**Hand-over after the visit: chuck for small toolroom lathes**

The customer sells precision lathes to toolrooms and training workshops. He wants a hand-tightened three-jaw self-centring chuck to ship with each lathe: 3,000 a year.

**Work**
- Bar from 5 to 45 mm gripped from outside; rings with bores of 40 to 100 mm gripped from inside.
- 30 mm bar must pass right through.
- Run-out within 0.08 mm close to the jaws, at any bar size.
- At least 25 kN total grip, which must stay on when the key is taken out. His key has a 9 mm square and a 200 mm cross bar; reckon on 400 N from each hand. About 50 clampings a shift, with the full pull only for heavy cuts.
- The turner must reach a key point wherever the spindle stops.

**Lathe**
- Spindle nose D1-4 to ISO 702-2, flange 117 mm. Each of its three cams pulls with up to 5 kN.
- Up to 4,500 rpm, balance grade G6.3 at that speed.
- Jaw fronts no more than 100 mm from the spindle face.
- With the jaws open on the largest bar, everything turns inside a 175 mm circle, because of the guard.
- One person lifts it onto the spindle: 6.5 kg at most.

**Surroundings**
Wet steel chips and soluble coolant. It is greased once a shift, and the jaws come out for cleaning with nothing but the key.

**Cost**
Works cost of 600 dollars or less.

**Our side**
We are a general engineering works with presswork, welding, turning, milling, grinding, heat treatment and finishing. All our machines are general-purpose. Outside suppliers cover castings, forgings, sintered parts, mouldings, springs, bearings and standard hardware.

The designer's answer:

## What the numbers ask for

- Key torque: 2 × 400 N × 0.1 m = 80 Nm.
- Jaw travel: (45 − 5) / 2 = 20 mm.
- Grip: 25 / 3 = 8.3 kN a jaw, held with no hand on the key.
- Balance: 6.3 mm/s / 471 rad/s = 13.4 µm. On a 5.5 kg chuck that is 74 g·mm.

## Body size: between flange and guard

The 117 mm flange rules out a 100 mm body. With jaw heels flush at 23 mm bar, a 160 mm body opened to 45 mm swings 2 × (80 + 11) = 182 mm and hits the guard. At equal length it would also weigh about 9 kg. I take 125 mm.

## Three jaws, one motion

| Choice | Option | At the brief's limits | Result |
|---|---|---|---|
| Moving the jaws | Axial wedge | Self-locking at friction 0.1 on two faces needs 11.4° or less: 99 mm of stroke for 20 mm of travel | Too long |
| | Flat spiral (scroll) | 2.9 turns for 20 mm | Chosen |
| Turning the scroll | Worm on its rim, 40 teeth | 114 key turns | Too slow |
| | Bevel pinion, 5:1 | 14 key turns | Chosen |
| Mounting | Plain back and adapter plate | 49.5 mm to the back of the pinion seats + 8 wall + 25 plate + 19.5 jaw = 102 mm | Too long |
| | Spindle socket in the body | 69 + 19.5 = 88.5 mm | Chosen |

The spiral has a 7 mm pitch. Its lead angle is 2.5° at the inner end and 1.3° at the outer, well under the 5.7° friction angle, so the grip holds without a latch.

One key turn moves the jaws 1.4 mm. Without friction, 80 Nm would give 2π × 80 / 0.0014 = 359 kN. I expect about 9 % to arrive, some 31 kN or 10.3 kN a jaw. That needs a test.

The jaws' teeth are offset by a third of a pitch from one jaw to the next, so all noses lie on one circle. I draw the spiral as six tangent arcs a turn, which general-purpose machines can mill and grind.

## Where the body splits

The scroll must go in from behind. A joint behind the pinion seats would leave 19.5 mm for the mount, which is the full depth of the stud holes. So the joint runs through the pinion axes, 36.5 mm behind the face, and the rear body gains depth.

Each body then holds half of every pinion seat. The seats are ground with the bodies together, and the bodies stay a pair. A 101 mm register with 0.02 mm play centres them. A dowel in a radial slot fixes only the angle.

## Keeping the scroll central

The scroll turns on a 45 mm hub, part of the same body that guides the jaws, so play in the joint can't shift the scroll against the jaws. Hub play is 0.03 mm. The bevel tooth load of 80 Nm / 8.15 mm = 9.8 kN presses on 45 × 8.9 mm, about 25 MPa. The hub leaves a 35 mm bore.

## Pinions at the rim

Three pinions put a key point every 120°. Each has 8 teeth, module 2.5 at 50 mm radius. With a 20° pressure angle, fewer than about 16 teeth would be undercut; at 31° the limit is about 7. A 26 mm journal and a 9 mm pilot carry each pinion on both sides of its teeth. A half ring takes the outward thrust, 9.8 × tan 31° × sin 11.3° = 1.2 kN.

## Jaws that want to tip

Gripping at the tip, a jaw is loaded 37 mm in front of its teeth: 10.3 kN × 37 mm = 380 Nm. At 53 mm bar, 31.5 mm of guide remains in the slot, on two ribs with 3.2 mm of contact each. Peak pressure is 6 × 380,000 / (6.5 × 31.5²), about 350 MPa. Soft C45 would yield at about that, so the ways are hardened.

Two teeth share the grip. Bending at the root is 6 × 5,150 × 1.7 / (20 × 3.0²), about 290 MPa.

Two outward steps grip rings. The inner covers bores of 32 to 79 mm, the outer 71 to 120 mm.

## An unbalanced spiral

A curved pocket in the scroll's back removes about 8 g at 25 mm, or 200 g·mm, to offset the spiral. Left in, that would be nearly three times the allowance.

## Materials and processes at 3,000 a year

| Piece | Material | Process and what it asks |
|---|---|---|
| Front body | C45 | Forged, which saves turning most of 1 kg out of the scroll recess; turned, milled, ways and floor induction hardened, ground, face engraved. Slots open at the ends, reliefs at the wall feet |
| Rear body | C45 | Forged, turned, milled, tapped, ring induction hardened, ground. Room under the taps |
| Scroll | 16MnCr5 | Forged ring, turned, milled, case hardened, ground. Round spiral ends |
| Jaws, 3 | 16MnCr5 | Forged, milled, case hardened, ground. Round groove corners |
| Pinions, 3 | 20MnCr5 | Turned from bar, teeth milled, socket broached, case hardened, journals ground. Chip room under the socket |
| Half rings, 3 | C45 | Blanked from 1.5 mm strip, hardened. One thickness |
| Camlock studs, 3 | 42CrMo4 | Turned from bar, milled, hardened and tempered, blackened. Thread relief |

The cost aim decides that the bevel teeth stay as milled; surfaces that guide, centre or grip are ground.

Bought: six M6 × 25 body screws, three M6 × 10 lock screws, a 5 × 16 dowel and a 6 mm drive-in grease nipple.

## Order of assembly

1. Press the nipple into the front body and lay it face down.
2. Lower the greased scroll over the hub.
3. Press the dowel into the rear body, push in the pinions and roll a half ring into each groove.
4. Lower the rear body into mesh and tighten the six screws.
5. Wind in jaws 1, 2 and 3 with the key, in that order. Screw in the studs to their lines and fit the lock screws.
6. Grind the gripping faces under load in the finished chuck; test run-out, grip and balance.

## Check against the brief

| Target | Verdict |
|---|---|
| Bar 5 to 45 mm | Met: 3 to 53 mm |
| Bores 40 to 100 mm | Met: 32 to 120 mm |
| 30 mm bar through | Met: 35 mm bore |
| Run-out 0.08 mm | To be tested; ground hub and jaws ground in place serve it |
| 25 kN grip | To be tested; estimate 31 kN |
| Grip stays on without the key | Met: lead angle 2.5° at most |
| 50 clampings a shift | Not met yet: the pinion must grow, then be tested; see the bevel teeth below |
| Key point in reach | Met: three, 120° apart |
| D1-4 nose | To be tested on a master nose, the cam notches above all; drawn to the standard's sizes |
| 5 kN a cam | Met: about 590 MPa at the stud's 8.5 mm neck with the cam bearing 6 mm off its axis, 750 MPa at the shank's edge, under some 900 MPa yield |
| 4,500 rpm | To be tested; a 0.18 kg jaw at 48 mm loses 1.9 kN of its 10.3 |
| G6.3 | To be tested; estimate 44 of 74 g·mm |
| Jaw fronts within 100 mm | Met: 88.5 mm |
| 175 mm circle | Met: 155 mm at 53 mm bar |
| 6.5 kg | Met: about 5.5 kg |
| Greased once a shift | To be tested in wet chips; nipple in the face, channels to spiral and pinions |
| Jaws out with the key | Met: they wind out in the order 3, 2, 1 |
| 600 dollars | Not costed; forged blanks, unground bevel teeth and standard hardware serve it |

Weak spots still open:

- **Bevel teeth.** At 80 Nm I estimate 2,400 MPa on the flank at the pitch line and more at the worst contact. Case-hardened flanks last at about 1,500 MPa, so even occasional full pulls will mark them. The pinion must grow before release, with a larger seat and a longer body; 11.5 mm of length is free, and the size has to be worked out.
- **No outward stop.** The jaws can be wound out for cleaning, but past 53 mm bar the grip is not rated, and a trainee who starts the lathe like that could have the bar or a jaw thrown at him. So the chuck's face carries a warning not to run it with the jaws more than 15 mm out of the rim. A warning holds nothing back, and the risk stays for anyone who ignores it. The chuck can't go out without a stop at 15 mm that the key can release for cleaning; it isn't in the model yet. The letters are only 0.1 mm deep: they take out 0.1 g at 40 mm, which adds 4 g·mm to the unbalance at worst.
- **No seals.** Close fits and grease are meant to keep most chips out, but coolant can wash the grease away. A shift's run in wet chips must show whether one greasing lasts; if not, the jaw slots need wipers.
- **Grinding.** Without a special machine, the spiral and jaw teeth are ground in short strokes, which is slow. The hours for 3,000 chucks a year, and the works cost with them, have to be worked out before we commit to it.

design.py (build123d, millimetres) builds the pieces and their assembly, and ends with product, the parts list, where each made piece names the folder of its shop programs. Its other words: bodies: what moves as one, the first standing still; joins: how the copies of a body hold; joints: a tree, each at 0 in the pose drawn; stops: copies that meet at the end of a range; couples: gears, screws, belts and cables; order: each copy with the way it comes from, and how far; show: about six seconds of the product at work; stands: false if it is held, hung or bolted down; mounted: what a wall, door or bench holds; comes_out: pulls right out; part_of: the larger machine; yearly: how many are made in a year; spec: the ratings, loads, sizes and flows of such a product; turn: leaves its place by turning.

FILE: design.py
"""Three-jaw self-centring scroll chuck, 125 mm, with a D1-4 camlock mount.

Bodies, scroll and jaws are drawn about the spindle axis z, with the chuck's face at z = 0 and slot 1 along +x.
"""
from math import acos, atan, cos, degrees, hypot, pi, radians, sin, sqrt, tan

from build123d import *


PLAY, JOURNAL_PLAY, HUB_PLAY = 0.04, 0.05, 0.03  # jaws in their ways, pinions in their seats, scroll on its hub
FIT = 0.02  # the bodies on each other
END_FLOAT = 0.05  # each side of the scroll
CLEAR = 0.25  # between round faces that don't guide
EDGE, BREAK, FILLET = 0.5, 0.3, 0.5  # general chamfer, broken edge, root radius

# Bodies
BODY_R, BORE_R = 62.5, 17.5
JOINT_Z, RIM_Z = -36.5, -57.5
RIM_EDGE, SEAM_EDGE, BORE_EDGE = 1.2, 0.6, 0.8
HUB_Z, HUB_GAP, BORE_END_Z = -30.5, 1, -43
HUB_R, RECESS_R = 22.5, 50.25  # the hub that centres the scroll, and the room round it
REGISTER_R, REGISTER_L, SPIGOT_H = 50.5, 4, 3  # the bodies centre on each other here
THRUST_R, THROAT_R = 32, 24  # the rear body's ring, which backs the scroll, and its widened bore
SLOT_ANGLES, PINION_ANGLES = (0, 120, 240), (60, 180, 300)
SLOT_W, RIB_GAP, TEE_W = 20, 13.5, 21.5
RIB_FRONT_Z, RIB_BACK_Z, SLOT_Z = -4, -12, -19.5
UNDERCUT_W, UNDERCUT_H = 20.8, 0.85  # grinding relief at the foot of the walls
DOT_PLACES, DOT_R = (53.5, 56, 58.5), 0.8  # one, two or three dots pair each jaw with its slot

# Drive-in grease nipple, DIN 3410 F
NIPPLE_D, NIPPLE_SUNK, BALL_D = 6, 0.3, 2.5
NIPPLE_R, NIPPLE_ANGLE = 28.5, 300
NIPPLE_L, NIPPLE_TIGHT = 6, 0.06
NIPPLE_HOLE_L, GREASE_D = 7, 4  # the grease way is wider than the spiral's crest
CHANNEL_W, CHANNEL_DEPTH = 5, 0.8  # grease channels down the hub and across the ring to the pinions

# Socket screws, ISO 4762 M6, class 12.9
SCREW_D, HEAD_D, HEAD_H, HEAD_HEX = 6, 10, 6, 5
SCREW_CLEAR_D, HEAD_CLEAR_D, TAP_DRILL_D, TAP_ROOM = 6.6, 10.5, 5, 2.5  # their holes
SCREWS, SCREW_R, SCREW_ANGLE = 6, 55.5, 30  # one each side of each pinion
SCREW_L, SCREW_Z, SCREW_HOLE_L = 25, -51.5, 12
SCALLOP_D, SCALLOP_R = 20, 60  # blunt-edged bays in the flange, which let the heads pass

# Dowel pin, ISO 8734 5 m6 x 16: it keeps the halves of the pinion seats in line
DOWEL_D, DOWEL_L, DOWEL_IN, DOWEL_LEAD = 5, 16, 10, 0.8
DOWEL_R, DOWEL_ANGLE, DOWEL_ROOM = 56.5, NIPPLE_ANGLE - 180, 1  # its holes balance the grease way

# Spindle mount: camlock size 4 (D1-4), ISO 702-2 / DIN 55029
BACK_Z, BACK_R, FLANGE_R = -69, 57, 58.5  # seating face
TAPER_D, TAPER_ANGLE, TAPER_L = 63.513, 7.125, 13  # short taper
STUD_D, STUD_R, STUD_OUT, STUD_IN = 15.9, 41.3, 30, 3.5  # shank, outside and inside the body
STUD_ANGLES = (48, 168, 288)
STUD_THREAD, STUD_PITCH, STUD_THREAD_L = 10, 1, 12  # M10 x 1
STUD_NECK_D, STUD_NECK_L, LINE_DEPTH = 8.5, 2, 0.3  # thread relief and setting line
STUD_HOLE_D, STUD_SEAT_L, STUD_HOLE_L, STUD_DRILL_L = 16, 5, 18, 19.5  # blind; a stud can be set a turn either way
CAM_R, CAM_Z, CAM_DEPTH = 10, -17.5, 4  # notch for the spindle's cam
CAM_ANGLE = 15.6  # each radial cam lies so far round from its stud (ISO 702-2), and the notch runs parallel to it
FLUTE_R, FLUTE_DEPTH = 6, 1.8  # flute for the lock screw's head
LOCK_OFFSET, LOCK_L, LOCK_SEAT_L, LOCK_HOLE_L = 11.5, 10, 6.5, 18.5  # lock screw

# Scroll: a square thread of tangent arcs, struck from the corners of a hexagon one pitch round
SCROLL_R, CREST_Z, GROOVE_Z, THRUST_Z = 50, -16, -19.5, -29
PITCH, THREAD_W = 7, 3.5  # self-locking, lead angle 1.3 to 2.5 degrees
THREAD_START, THREAD_END, ARCS = 25.4, 1140, 6  # first radius, degrees of thread, arcs a turn
LEAD = PITCH / (2 * pi)  # mm a radian
POCKET_R, POCKET_W, POCKET_DEPTH, POCKET_START, POCKET_ARC = 27.5, 4, 5.5, -53, 90  # balances the spiral

# Straight bevel gears, 5 : 1; the teeth run from the toe to the scroll's rim and into the pinion's journal
MODULE, PINION_TEETH, SCROLL_TEETH = 2.5, 8, 40
TOE_R, HEEL_R, ROOT_FILLET = 33, 48.5, 0.75  # ends of the scroll's tooth tips, and its root radius
RUN_OUT_R = 9.5  # the pinion's roots rise to this at its journal
PRESSURE = 31  # eight teeth free of undercut; a 60 degree cutter leaves this on the root cone
PINION_TIP, PINION_ROOT, SCROLL_TIP, BACKLASH = 0.9, 1.1, 0.95, 0.16  # in modules; contact ratio 1.2
RATIO = SCROLL_TEETH / PINION_TEETH
CONE, CONE_L = atan(1 / RATIO), hypot(PINION_TEETH, SCROLL_TEETH) / 2  # the pinion's pitch cone, its length in modules
PINION_SLOPE = tan(CONE + atan(PINION_TIP / CONE_L))
SCROLL_SLOPE = tan(CONE - atan(SCROLL_TIP / CONE_L))
VEE_ANGLE = CONE + atan((pi / 2 + BACKLASH) / 2 / tan(radians(PRESSURE)) / CONE_L)

# Pinion: its z is the distance from the spindle axis
SEAT_D, MOUTH_D = 26, 33
CROWN_D, CROWN_Z, JOURNAL_END_Z = 18.5, 61.7, 59.3
SQUARE, SQUARE_MOUTH_D, SQUARE_TURN = 9, 14.5, 50  # for a 9 mm square chuck key
SQUARE_L, SQUARE_DRILL_D, SQUARE_DRILL_L = 10, 9.2, 11
PILOT_D, PILOT_Z, PILOT_HOLE_L, JOURNAL_Z = 9, 24.5, 8.5, 51
CHAMBER_D, CHAMBER_Z, SEAT_Z = 24, 32.5, 47  # room round the teeth, its floor, and the floor of the seat
RING_D, RING_BORE, RING_T = 32, 20, 1.5  # retaining half ring
RING_Z, RING_PLAY = 54, 0.1

# Jaws, as set: gripping 23 mm, heels flush with the rim
JAW_W, WEB_W = SLOT_W - PLAY, 11
GUIDE_Z, GUIDE_W, GUIDE_FILLET = (RIB_FRONT_Z + RIB_BACK_Z) / 2, RIB_FRONT_Z - RIB_BACK_Z + PLAY, 1
JAW_TOP, JAW_BASE_Z = 19.5, -15.7
NOSE_R, NOSE_APEX, NOSE_ANGLE = 11.5, 10.6, 30
NOSE_TAPER = 0.05  # ground under load in the chuck, so that the noses close first at the front
STEPS = [(24.8, 11.5, 37.5), (45, 3, 57.7)]  # riser's radius, height of the pad below it, the pad's outer radius
PAD_H, STEP_EDGE, EDGE_RUN_OUT = 1, 0.8, 2.3
GRIP_DEPTH, GRIP_H = 0.9, 4.6
RELIEF_R, RELIEF_ANGLE = 1.25, 25  # round-bottomed for a ball mill
SERRATIONS, SERRATION_PITCH, SERRATION_Z, SERRATION_DEPTH = 7, 4.4, -10, 1.3
SERRATION_PLACES = [SERRATION_Z + n * SERRATION_PITCH for n in range(SERRATIONS)] + [JAW_TOP]
TEETH, TOOTH_W, TOOTH_Z = 6, 3.4, -18.8
HOLLOW_R, ROUND_R = 50, 23  # tooth flanks, to suit the outermost and the innermost turn
JAW_OUT = 15  # travel to the largest grip, 53 mm
WARNING = ((43, "DO NOT RUN WITH JAWS"), (36, f"OVER {JAW_OUT} mm OUT OF RIM"))  # radius and words of each line in the face
LETTER_SIZE, LETTER_DEPTH = 5, 0.1  # shallow, for the balance
JAW_FREE = [PITCH * (1 + (THREAD_END - angle) / 360) for angle in SLOT_ANGLES]  # travel at which the spiral lets each jaw go

DOWN = (Align.CENTER, Align.CENTER, Align.MAX)
UP = (Align.CENTER, Align.CENTER, Align.MIN)
BACK = Plane((0, 0, BACK_Z), (1, 0, 0), (0, 0, -1))


def polar(r, angle):
    return Vector(r * cos(radians(angle)), r * sin(radians(angle)))


def seat(angle):
    """A pinion's place: z outward along its axis, x toward the chuck's face."""
    return Plane((0, 0, JOINT_Z), (0, 0, 1), polar(1, angle)).location


def taper(z):
    """Radius of the spindle socket."""
    return TAPER_D / 2 - (z - BACK_Z) * tan(radians(TAPER_ANGLE))


def spiral(angle, offset=0):
    """The point of the scroll's thread whose normal points along angle; offset is outward from the thread's middle."""
    step, side = 360 / ARCS, PITCH / ARCS
    arc = angle // step + 0.5
    return polar(side / 2 / sin(pi / ARCS), arc * step + 90) + polar(THREAD_START + arc * side + offset, angle)


def tooth_places(jaw):
    """Each jaw's teeth stand a third of a pitch further out than the last one's."""
    return [THREAD_START + PITCH * (n - 1.5 + SLOT_ANGLES[jaw - 1] / 360) for n in range(TEETH)]


def side_edges():
    """Start, end and height of the chamfers along a jaw's pads and the lands beyond them."""
    for (riser, pad, pad_r), outer in zip(STEPS, (STEPS[1][0], BODY_R)):
        for start, end, z in ((riser, pad_r, pad), (pad_r + PAD_H, outer, pad - PAD_H)):
            yield sqrt((start + EDGE_RUN_OUT) ** 2 - (JAW_W / 2) ** 2), end, z


def pinion_gap(z):
    """A tooth gap's section at z: the root's middle, then points of one involute flank from its foot outward."""
    pitch_r, pressure = CONE_L * tan(CONE), radians(PRESSURE)
    base_r, end_r = pitch_r * cos(pressure), pitch_r + 1.1 * PINION_TIP
    points = [Vector(z * tan(CONE - atan(PINION_ROOT / CONE_L)), 0)]
    for share in (0, 0.1, 0.25, 0.45, 0.7, 1):
        r = base_r + share * (end_r - base_r)
        roll = acos(base_r / r)
        half = pi / 2 / PINION_TEETH + (tan(roll) - roll - tan(pressure) + pressure) / cos(CONE)
        points.append(polar(z * tan(CONE + atan((r - pitch_r) / CONE_L)), degrees(half)))
    return points


def turned(*points):
    """The half section of a round piece, from (radius, z) corners."""
    with BuildSketch(Plane.XZ) as section:
        Polygon(*points, align=None)
    return section.sketch


def seat_bore():
    """A pinion's seat with its countersunk mouth; each body has half of it."""
    mouth_z = BODY_R - (MOUTH_D - SEAT_D) / 2
    with BuildPart() as bore:
        revolve(turned((0, CHAMBER_Z), (CHAMBER_D / 2, CHAMBER_Z), (CHAMBER_D / 2, SEAT_Z), (SEAT_D / 2, SEAT_Z),
                       (SEAT_D / 2, mouth_z), (MOUTH_D / 2 + 1, BODY_R + 1), (0, BODY_R + 1)))
    return bore.part


def slot_dots():
    return [polar(r, angle) for n, angle in enumerate(SLOT_ANGLES, 1) for r in DOT_PLACES[:n]]


def channel_ends():
    """Centres of the grease channel's ends, at the grease way and at the hub."""
    return [polar(r, NIPPLE_ANGLE) for r in (NIPPLE_R, HUB_R - CHANNEL_DEPTH + CHANNEL_W / 2)]


def make_front_body():
    floor_z, hub_r = CREST_Z + END_FLOAT, HUB_R - HUB_PLAY / 2
    with BuildPart() as body:
        revolve(turned(
            (BORE_R + BORE_EDGE, 0), (BODY_R - RIM_EDGE, 0), (BODY_R, -RIM_EDGE), (BODY_R, JOINT_Z + SEAM_EDGE),
            (BODY_R - SEAM_EDGE, JOINT_Z), (REGISTER_R + EDGE, JOINT_Z), (REGISTER_R, JOINT_Z + EDGE),
            (REGISTER_R, JOINT_Z + REGISTER_L), (RECESS_R, JOINT_Z + REGISTER_L), (RECESS_R, floor_z), (hub_r, floor_z),
            (hub_r, HUB_Z + EDGE), (hub_r - EDGE, HUB_Z), (BORE_R, HUB_Z), (BORE_R, -BORE_EDGE)))
        fillet(body.edges().filter_by(GeomType.CIRCLE).filter_by_position(Axis.Z, CREST_Z, RIB_BACK_Z), FILLET)
        # Jaw slots, with a guide rib on each wall
        with BuildSketch(*[Plane.YZ.rotated((0, 0, angle)) for angle in SLOT_ANGLES]):
            for width, top, bottom in ((SLOT_W, 0, RIB_FRONT_Z), (RIB_GAP, 0, SLOT_Z), (TEE_W, RIB_BACK_Z, SLOT_Z),
                                       (UNDERCUT_W, RIB_FRONT_Z + UNDERCUT_H, RIB_FRONT_Z)):
                with Locations((0, (top + bottom) / 2)):
                    Rectangle(width, top - bottom)
        extrude(amount=BODY_R + 1, mode=Mode.SUBTRACT)
        with Locations((0, 0, SLOT_Z)), Locations(slot_dots()):
            Cone(0, DOT_R, DOT_R, align=DOWN, mode=Mode.SUBTRACT)
        with Locations(*map(seat, PINION_ANGLES)):
            add(seat_bore(), mode=Mode.SUBTRACT)
        with Locations((0, 0, JOINT_Z)), PolarLocations(SCREW_R, SCREWS, SCREW_ANGLE):
            Hole(SCREW_D / 2, SCREW_HOLE_L)
            Hole(TAP_DRILL_D / 2, SCREW_HOLE_L + TAP_ROOM)
        # The dowel stands in a radial slot, so that only the register centres
        with BuildSketch(Plane.XY.offset(JOINT_Z)), Locations(polar(DOWEL_R, DOWEL_ANGLE)):
            SlotCenterToCenter(DOWEL_ROOM, DOWEL_D + FIT, rotation=DOWEL_ANGLE)
        extrude(amount=DOWEL_L - DOWEL_IN + DOWEL_ROOM, mode=Mode.SUBTRACT)
        # Nipple seat, the grease way down to the spiral, and its channel along floor and hub
        with Locations(polar(NIPPLE_R, NIPPLE_ANGLE)):
            Hole(NIPPLE_D / 2, NIPPLE_HOLE_L)
            Hole(GREASE_D / 2)
        with BuildSketch(Plane.XY.offset(HUB_Z)):
            SlotArc(Edge.make_line(*channel_ends()), CHANNEL_W)
        extrude(amount=floor_z + CHANNEL_DEPTH - HUB_Z, mode=Mode.SUBTRACT)
        # The warning, engraved in the face between two slots
        with BuildSketch(Plane.XY):
            for r, words in WARNING:
                with Locations(polar(r, PINION_ANGLES[0])):
                    Text(words, LETTER_SIZE, rotation=PINION_ANGLES[0] - 90)
        extrude(amount=-LETTER_DEPTH, mode=Mode.SUBTRACT)
    return body.part


def make_rear_body():
    ring_z, spigot_z, spigot_r = THRUST_Z - END_FLOAT, JOINT_Z + SPIGOT_H, REGISTER_R - FIT / 2
    socket_z = BACK_Z + TAPER_L
    with BuildPart() as body:
        revolve(turned(
            (BORE_R, HUB_Z - HUB_GAP), (HUB_R + CLEAR, HUB_Z - HUB_GAP), (HUB_R + CLEAR, ring_z), (THRUST_R - EDGE, ring_z),
            (THRUST_R, ring_z - EDGE), (THRUST_R, spigot_z), (spigot_r - EDGE, spigot_z), (spigot_r, spigot_z - EDGE), (spigot_r, JOINT_Z),
            (BODY_R - SEAM_EDGE, JOINT_Z), (BODY_R, JOINT_Z - SEAM_EDGE), (BODY_R, RIM_Z + EDGE), (BODY_R - EDGE, RIM_Z),
            (FLANGE_R, RIM_Z), (BACK_R, BACK_Z + EDGE), (BACK_R - EDGE, BACK_Z), (TAPER_D / 2 + EDGE, BACK_Z),
            (taper(BACK_Z + EDGE), BACK_Z + EDGE), (taper(socket_z), socket_z), (THROAT_R, socket_z), (THROAT_R, BORE_END_Z),
            (BORE_R, BORE_END_Z)))
        # Pinion seats, each with its pilot hole, a slot for its half ring and a grease channel
        with Locations(*map(seat, PINION_ANGLES)):
            add(seat_bore(), mode=Mode.SUBTRACT)
            with Locations((0, 0, CHAMBER_Z)):
                CounterSinkHole(PILOT_D / 2, PILOT_D / 2 + BREAK, PILOT_HOLE_L, 90)
            with Locations((0, 0, RING_Z + RING_T / 2)):
                Cylinder(RING_D / 2 + CLEAR, RING_T + 2 * RING_PLAY, mode=Mode.SUBTRACT)
            with Locations((ring_z - JOINT_Z, 0)):
                Box(2 * CHANNEL_DEPTH, CHANNEL_W, TOE_R, align=UP, mode=Mode.SUBTRACT)
        with Locations((0, 0, JOINT_Z)), Locations(polar(DOWEL_R, DOWEL_ANGLE)):
            Hole(DOWEL_D / 2, DOWEL_IN + DOWEL_ROOM)
        with Locations(BACK), PolarLocations(SCALLOP_R, SCREWS, SCREW_ANGLE):
            CounterSinkHole(SCALLOP_D / 2, SCALLOP_D / 2 + EDGE, RIM_Z - BACK_Z, 90)
        with Locations(BACK), PolarLocations(SCREW_R, SCREWS, SCREW_ANGLE):
            CounterBoreHole(SCREW_CLEAR_D / 2, HEAD_CLEAR_D / 2, SCREW_Z - BACK_Z)
        # Blind tapped holes for the studs and their lock screws
        with Locations(BACK), PolarLocations(STUD_R, len(STUD_ANGLES), -STUD_ANGLES[0]):
            CounterBoreHole(STUD_THREAD / 2, STUD_HOLE_D / 2, STUD_SEAT_L, STUD_HOLE_L)
            Hole((STUD_THREAD - STUD_PITCH) / 2, STUD_DRILL_L)
            with Locations((0, LOCK_OFFSET)):
                CounterBoreHole(SCREW_D / 2, HEAD_CLEAR_D / 2, LOCK_SEAT_L, LOCK_HOLE_L)
                Hole(TAP_DRILL_D / 2, LOCK_HOLE_L + TAP_ROOM)
    return body.part


def make_scroll():
    step, half = 360 // ARCS, THREAD_W / 2
    # One bevel tooth gap: a round-bottomed vee that runs toward the gears' common apex
    with BuildPart() as gap:
        with BuildSketch(Plane((0, 0, JOINT_Z), (0, -1, 0), (cos(VEE_ANGLE), 0, sin(VEE_ANGLE))).offset(HUB_R)) as vee:
            flank = polar(4 * MODULE, 90 - PRESSURE)
            Polygon((0, 0), flank, (-flank.X, flank.Y), align=None)
            fillet(vee.vertices().sort_by(Axis.Y)[0], ROOT_FILLET)
        extrude(amount=BODY_R - HUB_R)
    with BuildPart() as pocket:
        with BuildSketch(Plane.XY.offset(THRUST_Z)):
            with BuildLine(mode=Mode.PRIVATE):
                middle = CenterArc((0, 0), POCKET_R, POCKET_START, POCKET_ARC)
            SlotArc(middle, POCKET_W)
        extrude(amount=POCKET_DEPTH)
        fillet(pocket.edges().group_by(Axis.Z)[-1], FILLET)
    with BuildPart() as scroll:
        revolve(turned(
            (HUB_R, GROOVE_Z - BREAK), (HUB_R + BREAK, GROOVE_Z), (SCROLL_R, GROOVE_Z), (SCROLL_R, JOINT_Z + SCROLL_R / RATIO),
            (HEEL_R, JOINT_Z + HEEL_R * SCROLL_SLOPE), (TOE_R, JOINT_Z + TOE_R * SCROLL_SLOPE), (TOE_R, THRUST_Z),
            (HUB_R + BREAK, THRUST_Z), (HUB_R, THRUST_Z + BREAK)))
        with PolarLocations(0, SCROLL_TEETH):
            add(gap.part, mode=Mode.SUBTRACT)
        add(pocket.part, mode=Mode.SUBTRACT)
        # The spiral; its round ends lead into the jaws' teeth
        with BuildSketch(Plane.XY.offset(GROOVE_Z)):
            with BuildLine():
                for side in (-half, half):
                    for angle in range(0, THREAD_END, step):
                        ThreePointArc(*[spiral(angle + part, side) for part in (0, step / 2, step)])
                SagittaArc(spiral(0, half), spiral(0, -half), half)
                SagittaArc(spiral(THREAD_END, -half), spiral(THREAD_END, half), half)
            make_face()
        thread = extrude(amount=CREST_Z - GROOVE_Z)
        fillet(thread.edges().group_by(Axis.Z)[0], FILLET)
        chamfer(scroll.edges().group_by(Axis.Z)[-1], BREAK)
    return scroll.part


def make_pinion():
    pilot_r, journal_r, groove_r = (PILOT_D - JOURNAL_PLAY) / 2, (SEAT_D - JOURNAL_PLAY) / 2, RING_BORE / 2 - CLEAR
    groove_from, groove_to = RING_Z - RING_PLAY, RING_Z + RING_T + RING_PLAY
    with BuildPart() as gap:
        for z in (CHAMBER_Z, JOURNAL_Z):
            root, foot, *flank = pinion_gap(z)
            with BuildSketch(Plane.XY.offset(z)):
                with BuildLine():
                    Spline(foot, *flank)
                    Line(flank[-1], (SEAT_D, 0))
                    mirror(about=Plane.XZ)
                    ThreePointArc(foot, root, (foot.X, -foot.Y))
                make_face()
        loft(ruled=True)
    with BuildPart() as pinion:
        revolve(turned(
            (0, PILOT_Z), (pilot_r - EDGE, PILOT_Z), (pilot_r, PILOT_Z + EDGE), (pilot_r, TOE_R), (TOE_R * PINION_SLOPE, TOE_R),
            (JOURNAL_Z * PINION_SLOPE, JOURNAL_Z), (journal_r, JOURNAL_Z + BREAK),
            (journal_r, groove_from), (groove_r, groove_from), (groove_r, groove_to), (journal_r, groove_to),
            (journal_r, JOURNAL_END_Z), (CROWN_D / 2, CROWN_Z), (0, CROWN_Z)))
        fillet(pinion.edges().filter_by(GeomType.CIRCLE).sort_by_distance((0, 0, TOE_R))[0], FILLET)
        with PolarLocations(0, PINION_TEETH, 180 / PINION_TEETH):
            add(gap.part, mode=Mode.SUBTRACT)
        with Locations((0, 0, JOURNAL_Z)):
            Cone(0, RUN_OUT_R, RUN_OUT_R, align=DOWN)
        # Key socket: drilled, countersunk and broached square
        with Locations((0, 0, CROWN_Z)):
            CounterSinkHole(SQUARE_DRILL_D / 2, SQUARE_MOUTH_D / 2, SQUARE_DRILL_L, 90)
            Box(SQUARE, SQUARE, SQUARE_L, rotation=(0, 0, -SQUARE_TURN), align=DOWN, mode=Mode.SUBTRACT)
        with Locations((0, 0, CROWN_Z - SQUARE_DRILL_L)):
            Cone(0, SQUARE_DRILL_D / 2, SQUARE_DRILL_D / 2 / tan(radians(70)), align=DOWN, mode=Mode.SUBTRACT)
    return pinion.part


def make_half_ring():
    with BuildPart() as ring:
        with BuildSketch():
            Circle(RING_D / 2)
            Circle(RING_BORE / 2, mode=Mode.SUBTRACT)
            split(bisect_by=Plane.YZ)
        extrude(amount=RING_T)
    return ring.part


def make_jaw(number):
    shoulder = NOSE_APEX + JAW_W / 2 * tan(radians(NOSE_ANGLE))
    stairs, top = [(NOSE_R + NOSE_TAPER, TOOTH_Z), (NOSE_R, JAW_TOP)], JAW_TOP
    for riser, pad, pad_r in STEPS:
        stairs += [(riser - STEP_EDGE, top), (riser, top - STEP_EDGE), (riser, pad), (pad_r, pad), (pad_r + PAD_H, pad - PAD_H)]
        top = pad - PAD_H
    stairs += [(BODY_R - RIM_EDGE, top), (BODY_R, top - RIM_EDGE), (BODY_R, TOOTH_Z)]
    # The round-rooted gaps between the crescent teeth, which are centred on the line along which the spiral pushes
    with BuildPart() as gaps:
        with BuildSketch(Plane.XY.offset(TOOTH_Z)):
            Rectangle(3 * BODY_R, TEE_W)
            for x in tooth_places(number):
                with BuildSketch(mode=Mode.SUBTRACT):
                    with Locations((x + TOOTH_W / 2 - ROUND_R, LEAD)):
                        Circle(ROUND_R)
                    with Locations((x - TOOTH_W / 2 - HOLLOW_R, LEAD)):
                        Circle(HOLLOW_R, mode=Mode.SUBTRACT)
        extrude(amount=JAW_BASE_Z - TOOTH_Z)
        fillet(gaps.edges().filter_by(GeomType.CIRCLE).group_by(Axis.Z)[-1], FILLET)
    with BuildPart() as jaw:
        with BuildSketch(Plane.XY.offset(TOOTH_Z)):
            Polygon((NOSE_APEX, 0), (shoulder, -JAW_W / 2), (BODY_R + 1, -JAW_W / 2), (BODY_R + 1, JAW_W / 2),
                    (shoulder, JAW_W / 2), align=None)
        extrude(amount=JAW_TOP - TOOTH_Z)
        chamfer(jaw.edges().group_by(Axis.Z)[-1], EDGE)
        revolve(turned(*stairs).rotate(Axis.Z, 180), mode=Mode.INTERSECT)
        for start, end, z in side_edges():
            with BuildSketch(Plane.YZ.offset(start - EDGE)):
                with Locations((-JAW_W / 2, z), (JAW_W / 2, z)):
                    RegularPolygon(EDGE, 4)
            extrude(amount=end - start + EDGE, mode=Mode.SUBTRACT)
        # A gripping groove in each riser and a grinding relief at its foot
        for riser, pad, _ in STEPS:
            with BuildSketch(Plane.YZ):
                with Locations((riser, pad + GRIP_H)):
                    RegularPolygon(GRIP_DEPTH, 4)
                foot, way = Vector(riser, pad), polar(2 * RELIEF_R, RELIEF_ANGLE)
                SlotCenterPoint(foot + way, foot, 2 * RELIEF_R)
            revolve(mode=Mode.SUBTRACT)
        # Guide grooves with round corners, and the jaw's dots in them
        with BuildSketch(Plane.YZ), Locations((0, GUIDE_Z)), GridLocations(JAW_W + WEB_W, 0, 2, 1):
            RectangleRounded(JAW_W, GUIDE_W, GUIDE_FILLET)
        extrude(amount=BODY_R + 1, mode=Mode.SUBTRACT)
        with Locations([(x, 0, GUIDE_Z) for x in DOT_PLACES[:number]]), Locations(Plane.XZ.offset(WEB_W / 2), Plane.ZX.offset(WEB_W / 2)):
            Cone(0, DOT_R, DOT_R, align=DOWN, mode=Mode.SUBTRACT)
        # Serrations and lead-in of the nose
        with BuildSketch(Plane.XZ):
            with Locations([(NOSE_R, z) for z in SERRATION_PLACES]):
                RegularPolygon(SERRATION_DEPTH, 4)
        extrude(amount=JAW_W, both=True, mode=Mode.SUBTRACT)
        add(gaps.part, mode=Mode.SUBTRACT)
    return jaw.part


def make_stud():
    r, thread_r, end = STUD_D / 2, STUD_THREAD / 2, STUD_IN + STUD_THREAD_L
    line = LINE_DEPTH * tan(radians(30))  # the setting line stands flush with the seating face
    with BuildPart() as stud:
        revolve(turned(
            (0, -STUD_OUT), (r - 2 * EDGE, -STUD_OUT), (r, 2 * EDGE - STUD_OUT), (r, -line), (r - LINE_DEPTH, 0), (r, line),
            (r, STUD_IN), (STUD_NECK_D / 2, STUD_IN), (STUD_NECK_D / 2, STUD_IN + STUD_NECK_L), (thread_r, STUD_IN + STUD_NECK_L),
            (thread_r, end - STUD_PITCH), (thread_r - STUD_PITCH, end), (0, end)))
        with Locations(Rot(Z=CAM_ANGLE)), Locations((0, r - CAM_DEPTH + CAM_R, CAM_Z)):
            Cylinder(CAM_R, STUD_D, rotation=(0, 90, 0), mode=Mode.SUBTRACT)
        with Locations((0, FLUTE_DEPTH - r - FLUTE_R)):
            Hole(FLUTE_R)
    return stud.part


def make_screw(length):
    with BuildPart() as screw:
        Cylinder(HEAD_D / 2, HEAD_H, align=UP)
        Cylinder(SCREW_D / 2, length, align=DOWN)
        ends = screw.edges().filter_by(GeomType.CIRCLE).sort_by(Axis.Z)
        chamfer([ends[0], ends[-1]], EDGE)
        with BuildSketch(Plane.XY.offset(HEAD_H)):
            RegularPolygon(HEAD_HEX / 2, 6, major_radius=False)
        extrude(amount=-0.55 * HEAD_H, mode=Mode.SUBTRACT)
    return screw.part


def make_dowel():
    r = DOWEL_D / 2
    with BuildPart() as dowel:
        revolve(turned((0, 0), (r - DOWEL_LEAD * tan(radians(15)), 0), (r, DOWEL_LEAD), (r, DOWEL_L), (0, DOWEL_L)))
        fillet(dowel.edges().sort_by(Axis.Z)[-1], FILLET)
    return dowel.part


def make_nipple():
    with BuildPart() as nipple:
        Cylinder((NIPPLE_D + NIPPLE_TIGHT) / 2, NIPPLE_L, align=DOWN)
        chamfer(nipple.edges().filter_by(GeomType.CIRCLE), BREAK)
        Hole(BALL_D / 2 - 0.05, BALL_D / 3)
        with Locations((0, 0, -BALL_D / 2)):
            Sphere(BALL_D / 2)
    return nipple.part


CHUCK = Pos(0, 0, BODY_R) * Rot(X=90) * Rot(Z=30)  # face toward -y, one pinion on top
STUDS = [CHUCK * Rot(Z=angle) * Pos(STUD_R, 0, BACK_Z) for angle in STUD_ANGLES]

if __name__ == "__main__":
    pinion, half_ring, stud = make_pinion(), make_half_ring(), make_stud()
    body_screw, lock_screw = make_screw(SCREW_L), make_screw(LOCK_L)
    assembly = Compound(children=[
        CHUCK * make_front_body(),  # Front body-1
        CHUCK * make_rear_body(),  # Rear body-1
        CHUCK * make_scroll(),  # Scroll-1
        CHUCK * make_jaw(1),  # First jaw-1
        CHUCK * Rot(Z=SLOT_ANGLES[1]) * make_jaw(2),  # Second jaw-1
        CHUCK * Rot(Z=SLOT_ANGLES[2]) * make_jaw(3),  # Third jaw-1
        *[CHUCK * seat(angle) * Rot(Z=RATIO * angle) * pinion for angle in PINION_ANGLES],  # Pinion
        *[CHUCK * seat(angle) * Pos(0, 0, RING_Z) * Rot(Z=180) * half_ring for angle in PINION_ANGLES],  # Half ring
        CHUCK * Pos(polar(DOWEL_R, DOWEL_ANGLE)) * Pos(0, 0, JOINT_Z - DOWEL_IN) * make_dowel(),  # Dowel pin-1
        *[CHUCK * place * Pos(0, 0, SCREW_Z) * Rot(X=180) * body_screw
          for place in PolarLocations(SCREW_R, SCREWS, SCREW_ANGLE)],  # Body screw
        *[place * stud for place in STUDS],  # Camlock stud
        *[place * Pos(0, -LOCK_OFFSET, LOCK_SEAT_L) * Rot(X=180) * lock_screw for place in STUDS],  # Lock screw
        CHUCK * Pos(polar(NIPPLE_R, NIPPLE_ANGLE)) * Pos(0, 0, -NIPPLE_SUNK) * make_nipple(),  # Grease nipple-1
    ])


def outward(angle):
    return list((CHUCK * seat(angle)).z_axis.direction)


def copies(name, count=3):
    return [f"{name}-{n + 1}" for n in range(count)]


CASE_STEEL = "case-hardening steel 16MnCr5"
JAWS = {"jaw 1": "First jaw-1", "jaw 2": "Second jaw-1", "jaw 3": "Third jaw-1"}
PINIONS = dict(zip(("key", "pinion 2", "pinion 3"), copies("Pinion")))
APEX, FRONT, BEHIND = [0, -JOINT_Z, BODY_R], [0, -1, 0], [0, 1, 0]
KEY_TURN = 360 * RATIO / PITCH  # degrees of the key for 1 mm of jaw travel; clockwise closes
TOTAL_GRIP, KEY_TORQUE = 31000, 80  # N, shared by the three jaws, at so many Nm

product = {
    "name": "Three-jaw self-centring lathe chuck, 125 mm, D1-4",
    "yearly": 3000,
    "part_of": "lathe",
    "stands": False,
    "mounted": ["Rear body-1"],  # the spindle's cams hold the studs, which draw it onto taper and face
    # "ground steel" holds for faces, rim, guides, journals, spiral and jaw teeth; the bevel teeth stay as cut
    "pieces": {
        "Front body": {"folder": "front_body", "material": "steel C45", "finish": "ground steel"},
        "Rear body": {"folder": "rear_body", "material": "steel C45", "finish": "ground steel", "threads": [
            {"male": False, "d": STUD_THREAD, "pitch": STUD_PITCH, "from": polar(STUD_R, angle) + (0, 0, BACK_Z + STUD_SEAT_L),
             "to": polar(STUD_R, angle) + (0, 0, BACK_Z + STUD_HOLE_L)} for angle in STUD_ANGLES]},
        "Scroll": {"folder": "scroll", "material": CASE_STEEL, "finish": "ground steel"},
        "First jaw": {"folder": "jaw_1", "material": CASE_STEEL, "finish": "ground steel"},
        "Second jaw": {"folder": "jaw_2", "material": CASE_STEEL, "finish": "ground steel"},
        "Third jaw": {"folder": "jaw_3", "material": CASE_STEEL, "finish": "ground steel"},
        "Pinion": {"folder": "pinion", "material": "case-hardening steel 20MnCr5", "finish": "ground steel"},
        "Half ring": {"folder": "half_ring", "material": "steel C45", "finish": "steel"},
        "Camlock stud": {"folder": "stud", "material": "alloy steel 42CrMo4", "finish": "blackened steel", "threads": [
            {"male": True, "d": STUD_THREAD, "pitch": STUD_PITCH, "from": [0, 0, STUD_IN + STUD_NECK_L],
             "to": [0, 0, STUD_IN + STUD_THREAD_L]}]},
        "Body screw": {"bought": f"ISO4762 M{SCREW_D}x{SCREW_L}"},
        "Lock screw": {"bought": f"ISO4762 M{SCREW_D}x{LOCK_L}"},
        "Dowel pin": {"bought": f"hardened dowel pin {DOWEL_D} m6 x {DOWEL_L}, steel, ISO 8734", "material": "hardened steel, 60 HRC",
                      "finish": "ground steel", "grams": 2.5},
        "Grease nipple": {"bought": "drive-in ball nipple 6 x 6, DIN 3410 F", "material": "steel", "finish": "zinc steel", "grams": 1},
    },
    "bodies": {"body": ["Front body-1", "Rear body-1"], "scroll": ["Scroll-1"],
               **{name: [copy] for name, copy in (PINIONS | JAWS).items()}},
    "joins": [["Grease nipple-1", "Front body-1", "press"], ["Dowel pin-1", "Rear body-1", "press"]],
    "joints": [
        # "key" is the top pinion; the loose chuck key, which is not among the pieces, drives any of the three
        # It drives all three jaws until the third comes free; there is no stop, and it goes on to wind out the other two
        {"name": "key", "type": "hinge", "on": "body", "moves": "key", "at": APEX, "axis": outward(PINION_ANGLES[0]),
         "range": [-NOSE_APEX * KEY_TURN, min(JAW_FREE) * KEY_TURN]},
        {"name": "scroll", "type": "hinge", "on": "body", "moves": "scroll", "at": APEX, "axis": BEHIND},
        *[{"name": name, "type": "hinge", "on": "body", "moves": name, "at": APEX, "axis": outward(angle)}
          for name, angle in zip(PINIONS, PINION_ANGLES) if name != "key"],
        # Up to JAW_OUT each jaw carries the rated grip on two teeth or more
        *[{"name": name, "type": "slide", "on": "body", "moves": name, "at": [0, 0, BODY_R], "axis": outward(angle),
           "range": [-NOSE_APEX, free], "comes_out": True} for name, angle, free in zip(JAWS, SLOT_ANGLES, JAW_FREE)],
    ],
    "couples": [
        {"follows": "scroll", "drive": "key", "ratio": 1 / RATIO, "between": ["Scroll-1", "Pinion-1"]},
        *[{"follows": name, "drive": "scroll", "ratio": RATIO, "between": [copy, "Scroll-1"]}
          for name, copy in PINIONS.items() if name != "key"],
        *[{"follows": name, "drive": "scroll", "ratio": PITCH / 360, "between": [copy, "Scroll-1"]} for name, copy in JAWS.items()],
    ],
    "stops": [{"joint": "key", "at": -NOSE_APEX * KEY_TURN, "between": ["First jaw-1", "Second jaw-1"]}],  # all three noses meet
    "order": [
        {"put": ["Front body-1"]},
        {"put": ["Grease nipple-1"], "from": FRONT, "travel": 10},
        # The jaws slide in before the scroll; a fitter winds them in last with the key, in the order 1, 2, 3
        *[{"put": [copy], "from": outward(angle), "travel": 60} for copy, angle in zip(JAWS.values(), SLOT_ANGLES)],
        {"put": ["Scroll-1"], "from": BEHIND, "travel": 30},
        {"group": "back", "steps": [
            {"put": ["Rear body-1"]},
            {"put": ["Dowel pin-1"], "from": FRONT, "travel": 20},
            *[{"put": [copy], "from": outward(angle), "travel": 45} for copy, angle in zip(copies("Pinion"), PINION_ANGLES)],
            # Each half ring is laid in its pinion's groove and rolled half a turn into the rear body
            *[{"put": [copy], "turn": {"at": APEX, "axis": outward(angle), "angle": 180}, "from": FRONT, "travel": 20}
              for copy, angle in zip(copies("Half ring"), PINION_ANGLES)]]},
        {"put": ["@back"], "from": BEHIND, "travel": 30},
        {"put": copies("Body screw", SCREWS), "from": BEHIND, "travel": 50},
        {"put": copies("Camlock stud"), "from": BEHIND, "travel": 30},
        {"put": copies("Lock screw"), "from": BEHIND, "travel": 55},
    ],
    "show": [{"move": {"key": JAW_OUT * KEY_TURN}, "seconds": 2}, {"move": {"key": -NOSE_APEX * KEY_TURN}, "seconds": 3},
             {"move": {"key": 0}, "seconds": 1.5}],
    "spec": {
        "size": [2 * BODY_R, JAW_TOP - BACK_Z + STUD_OUT, 2 * BODY_R],
        "grams": 5500,
        "mates": [["Rear body-1", "D1-4 chuck"]],
        # Both arms turn the key's cross bar, and the three jaws press at once, so the key drives their sum
        "work": [{"drive": "key", "by": "arm", "out": jaw, "travel": 25, "newtons": TOTAL_GRIP / len(JAWS)} for jaw in JAWS],
        "loads": [{"joint": "key", "newton_metres": KEY_TORQUE}],
    },
}
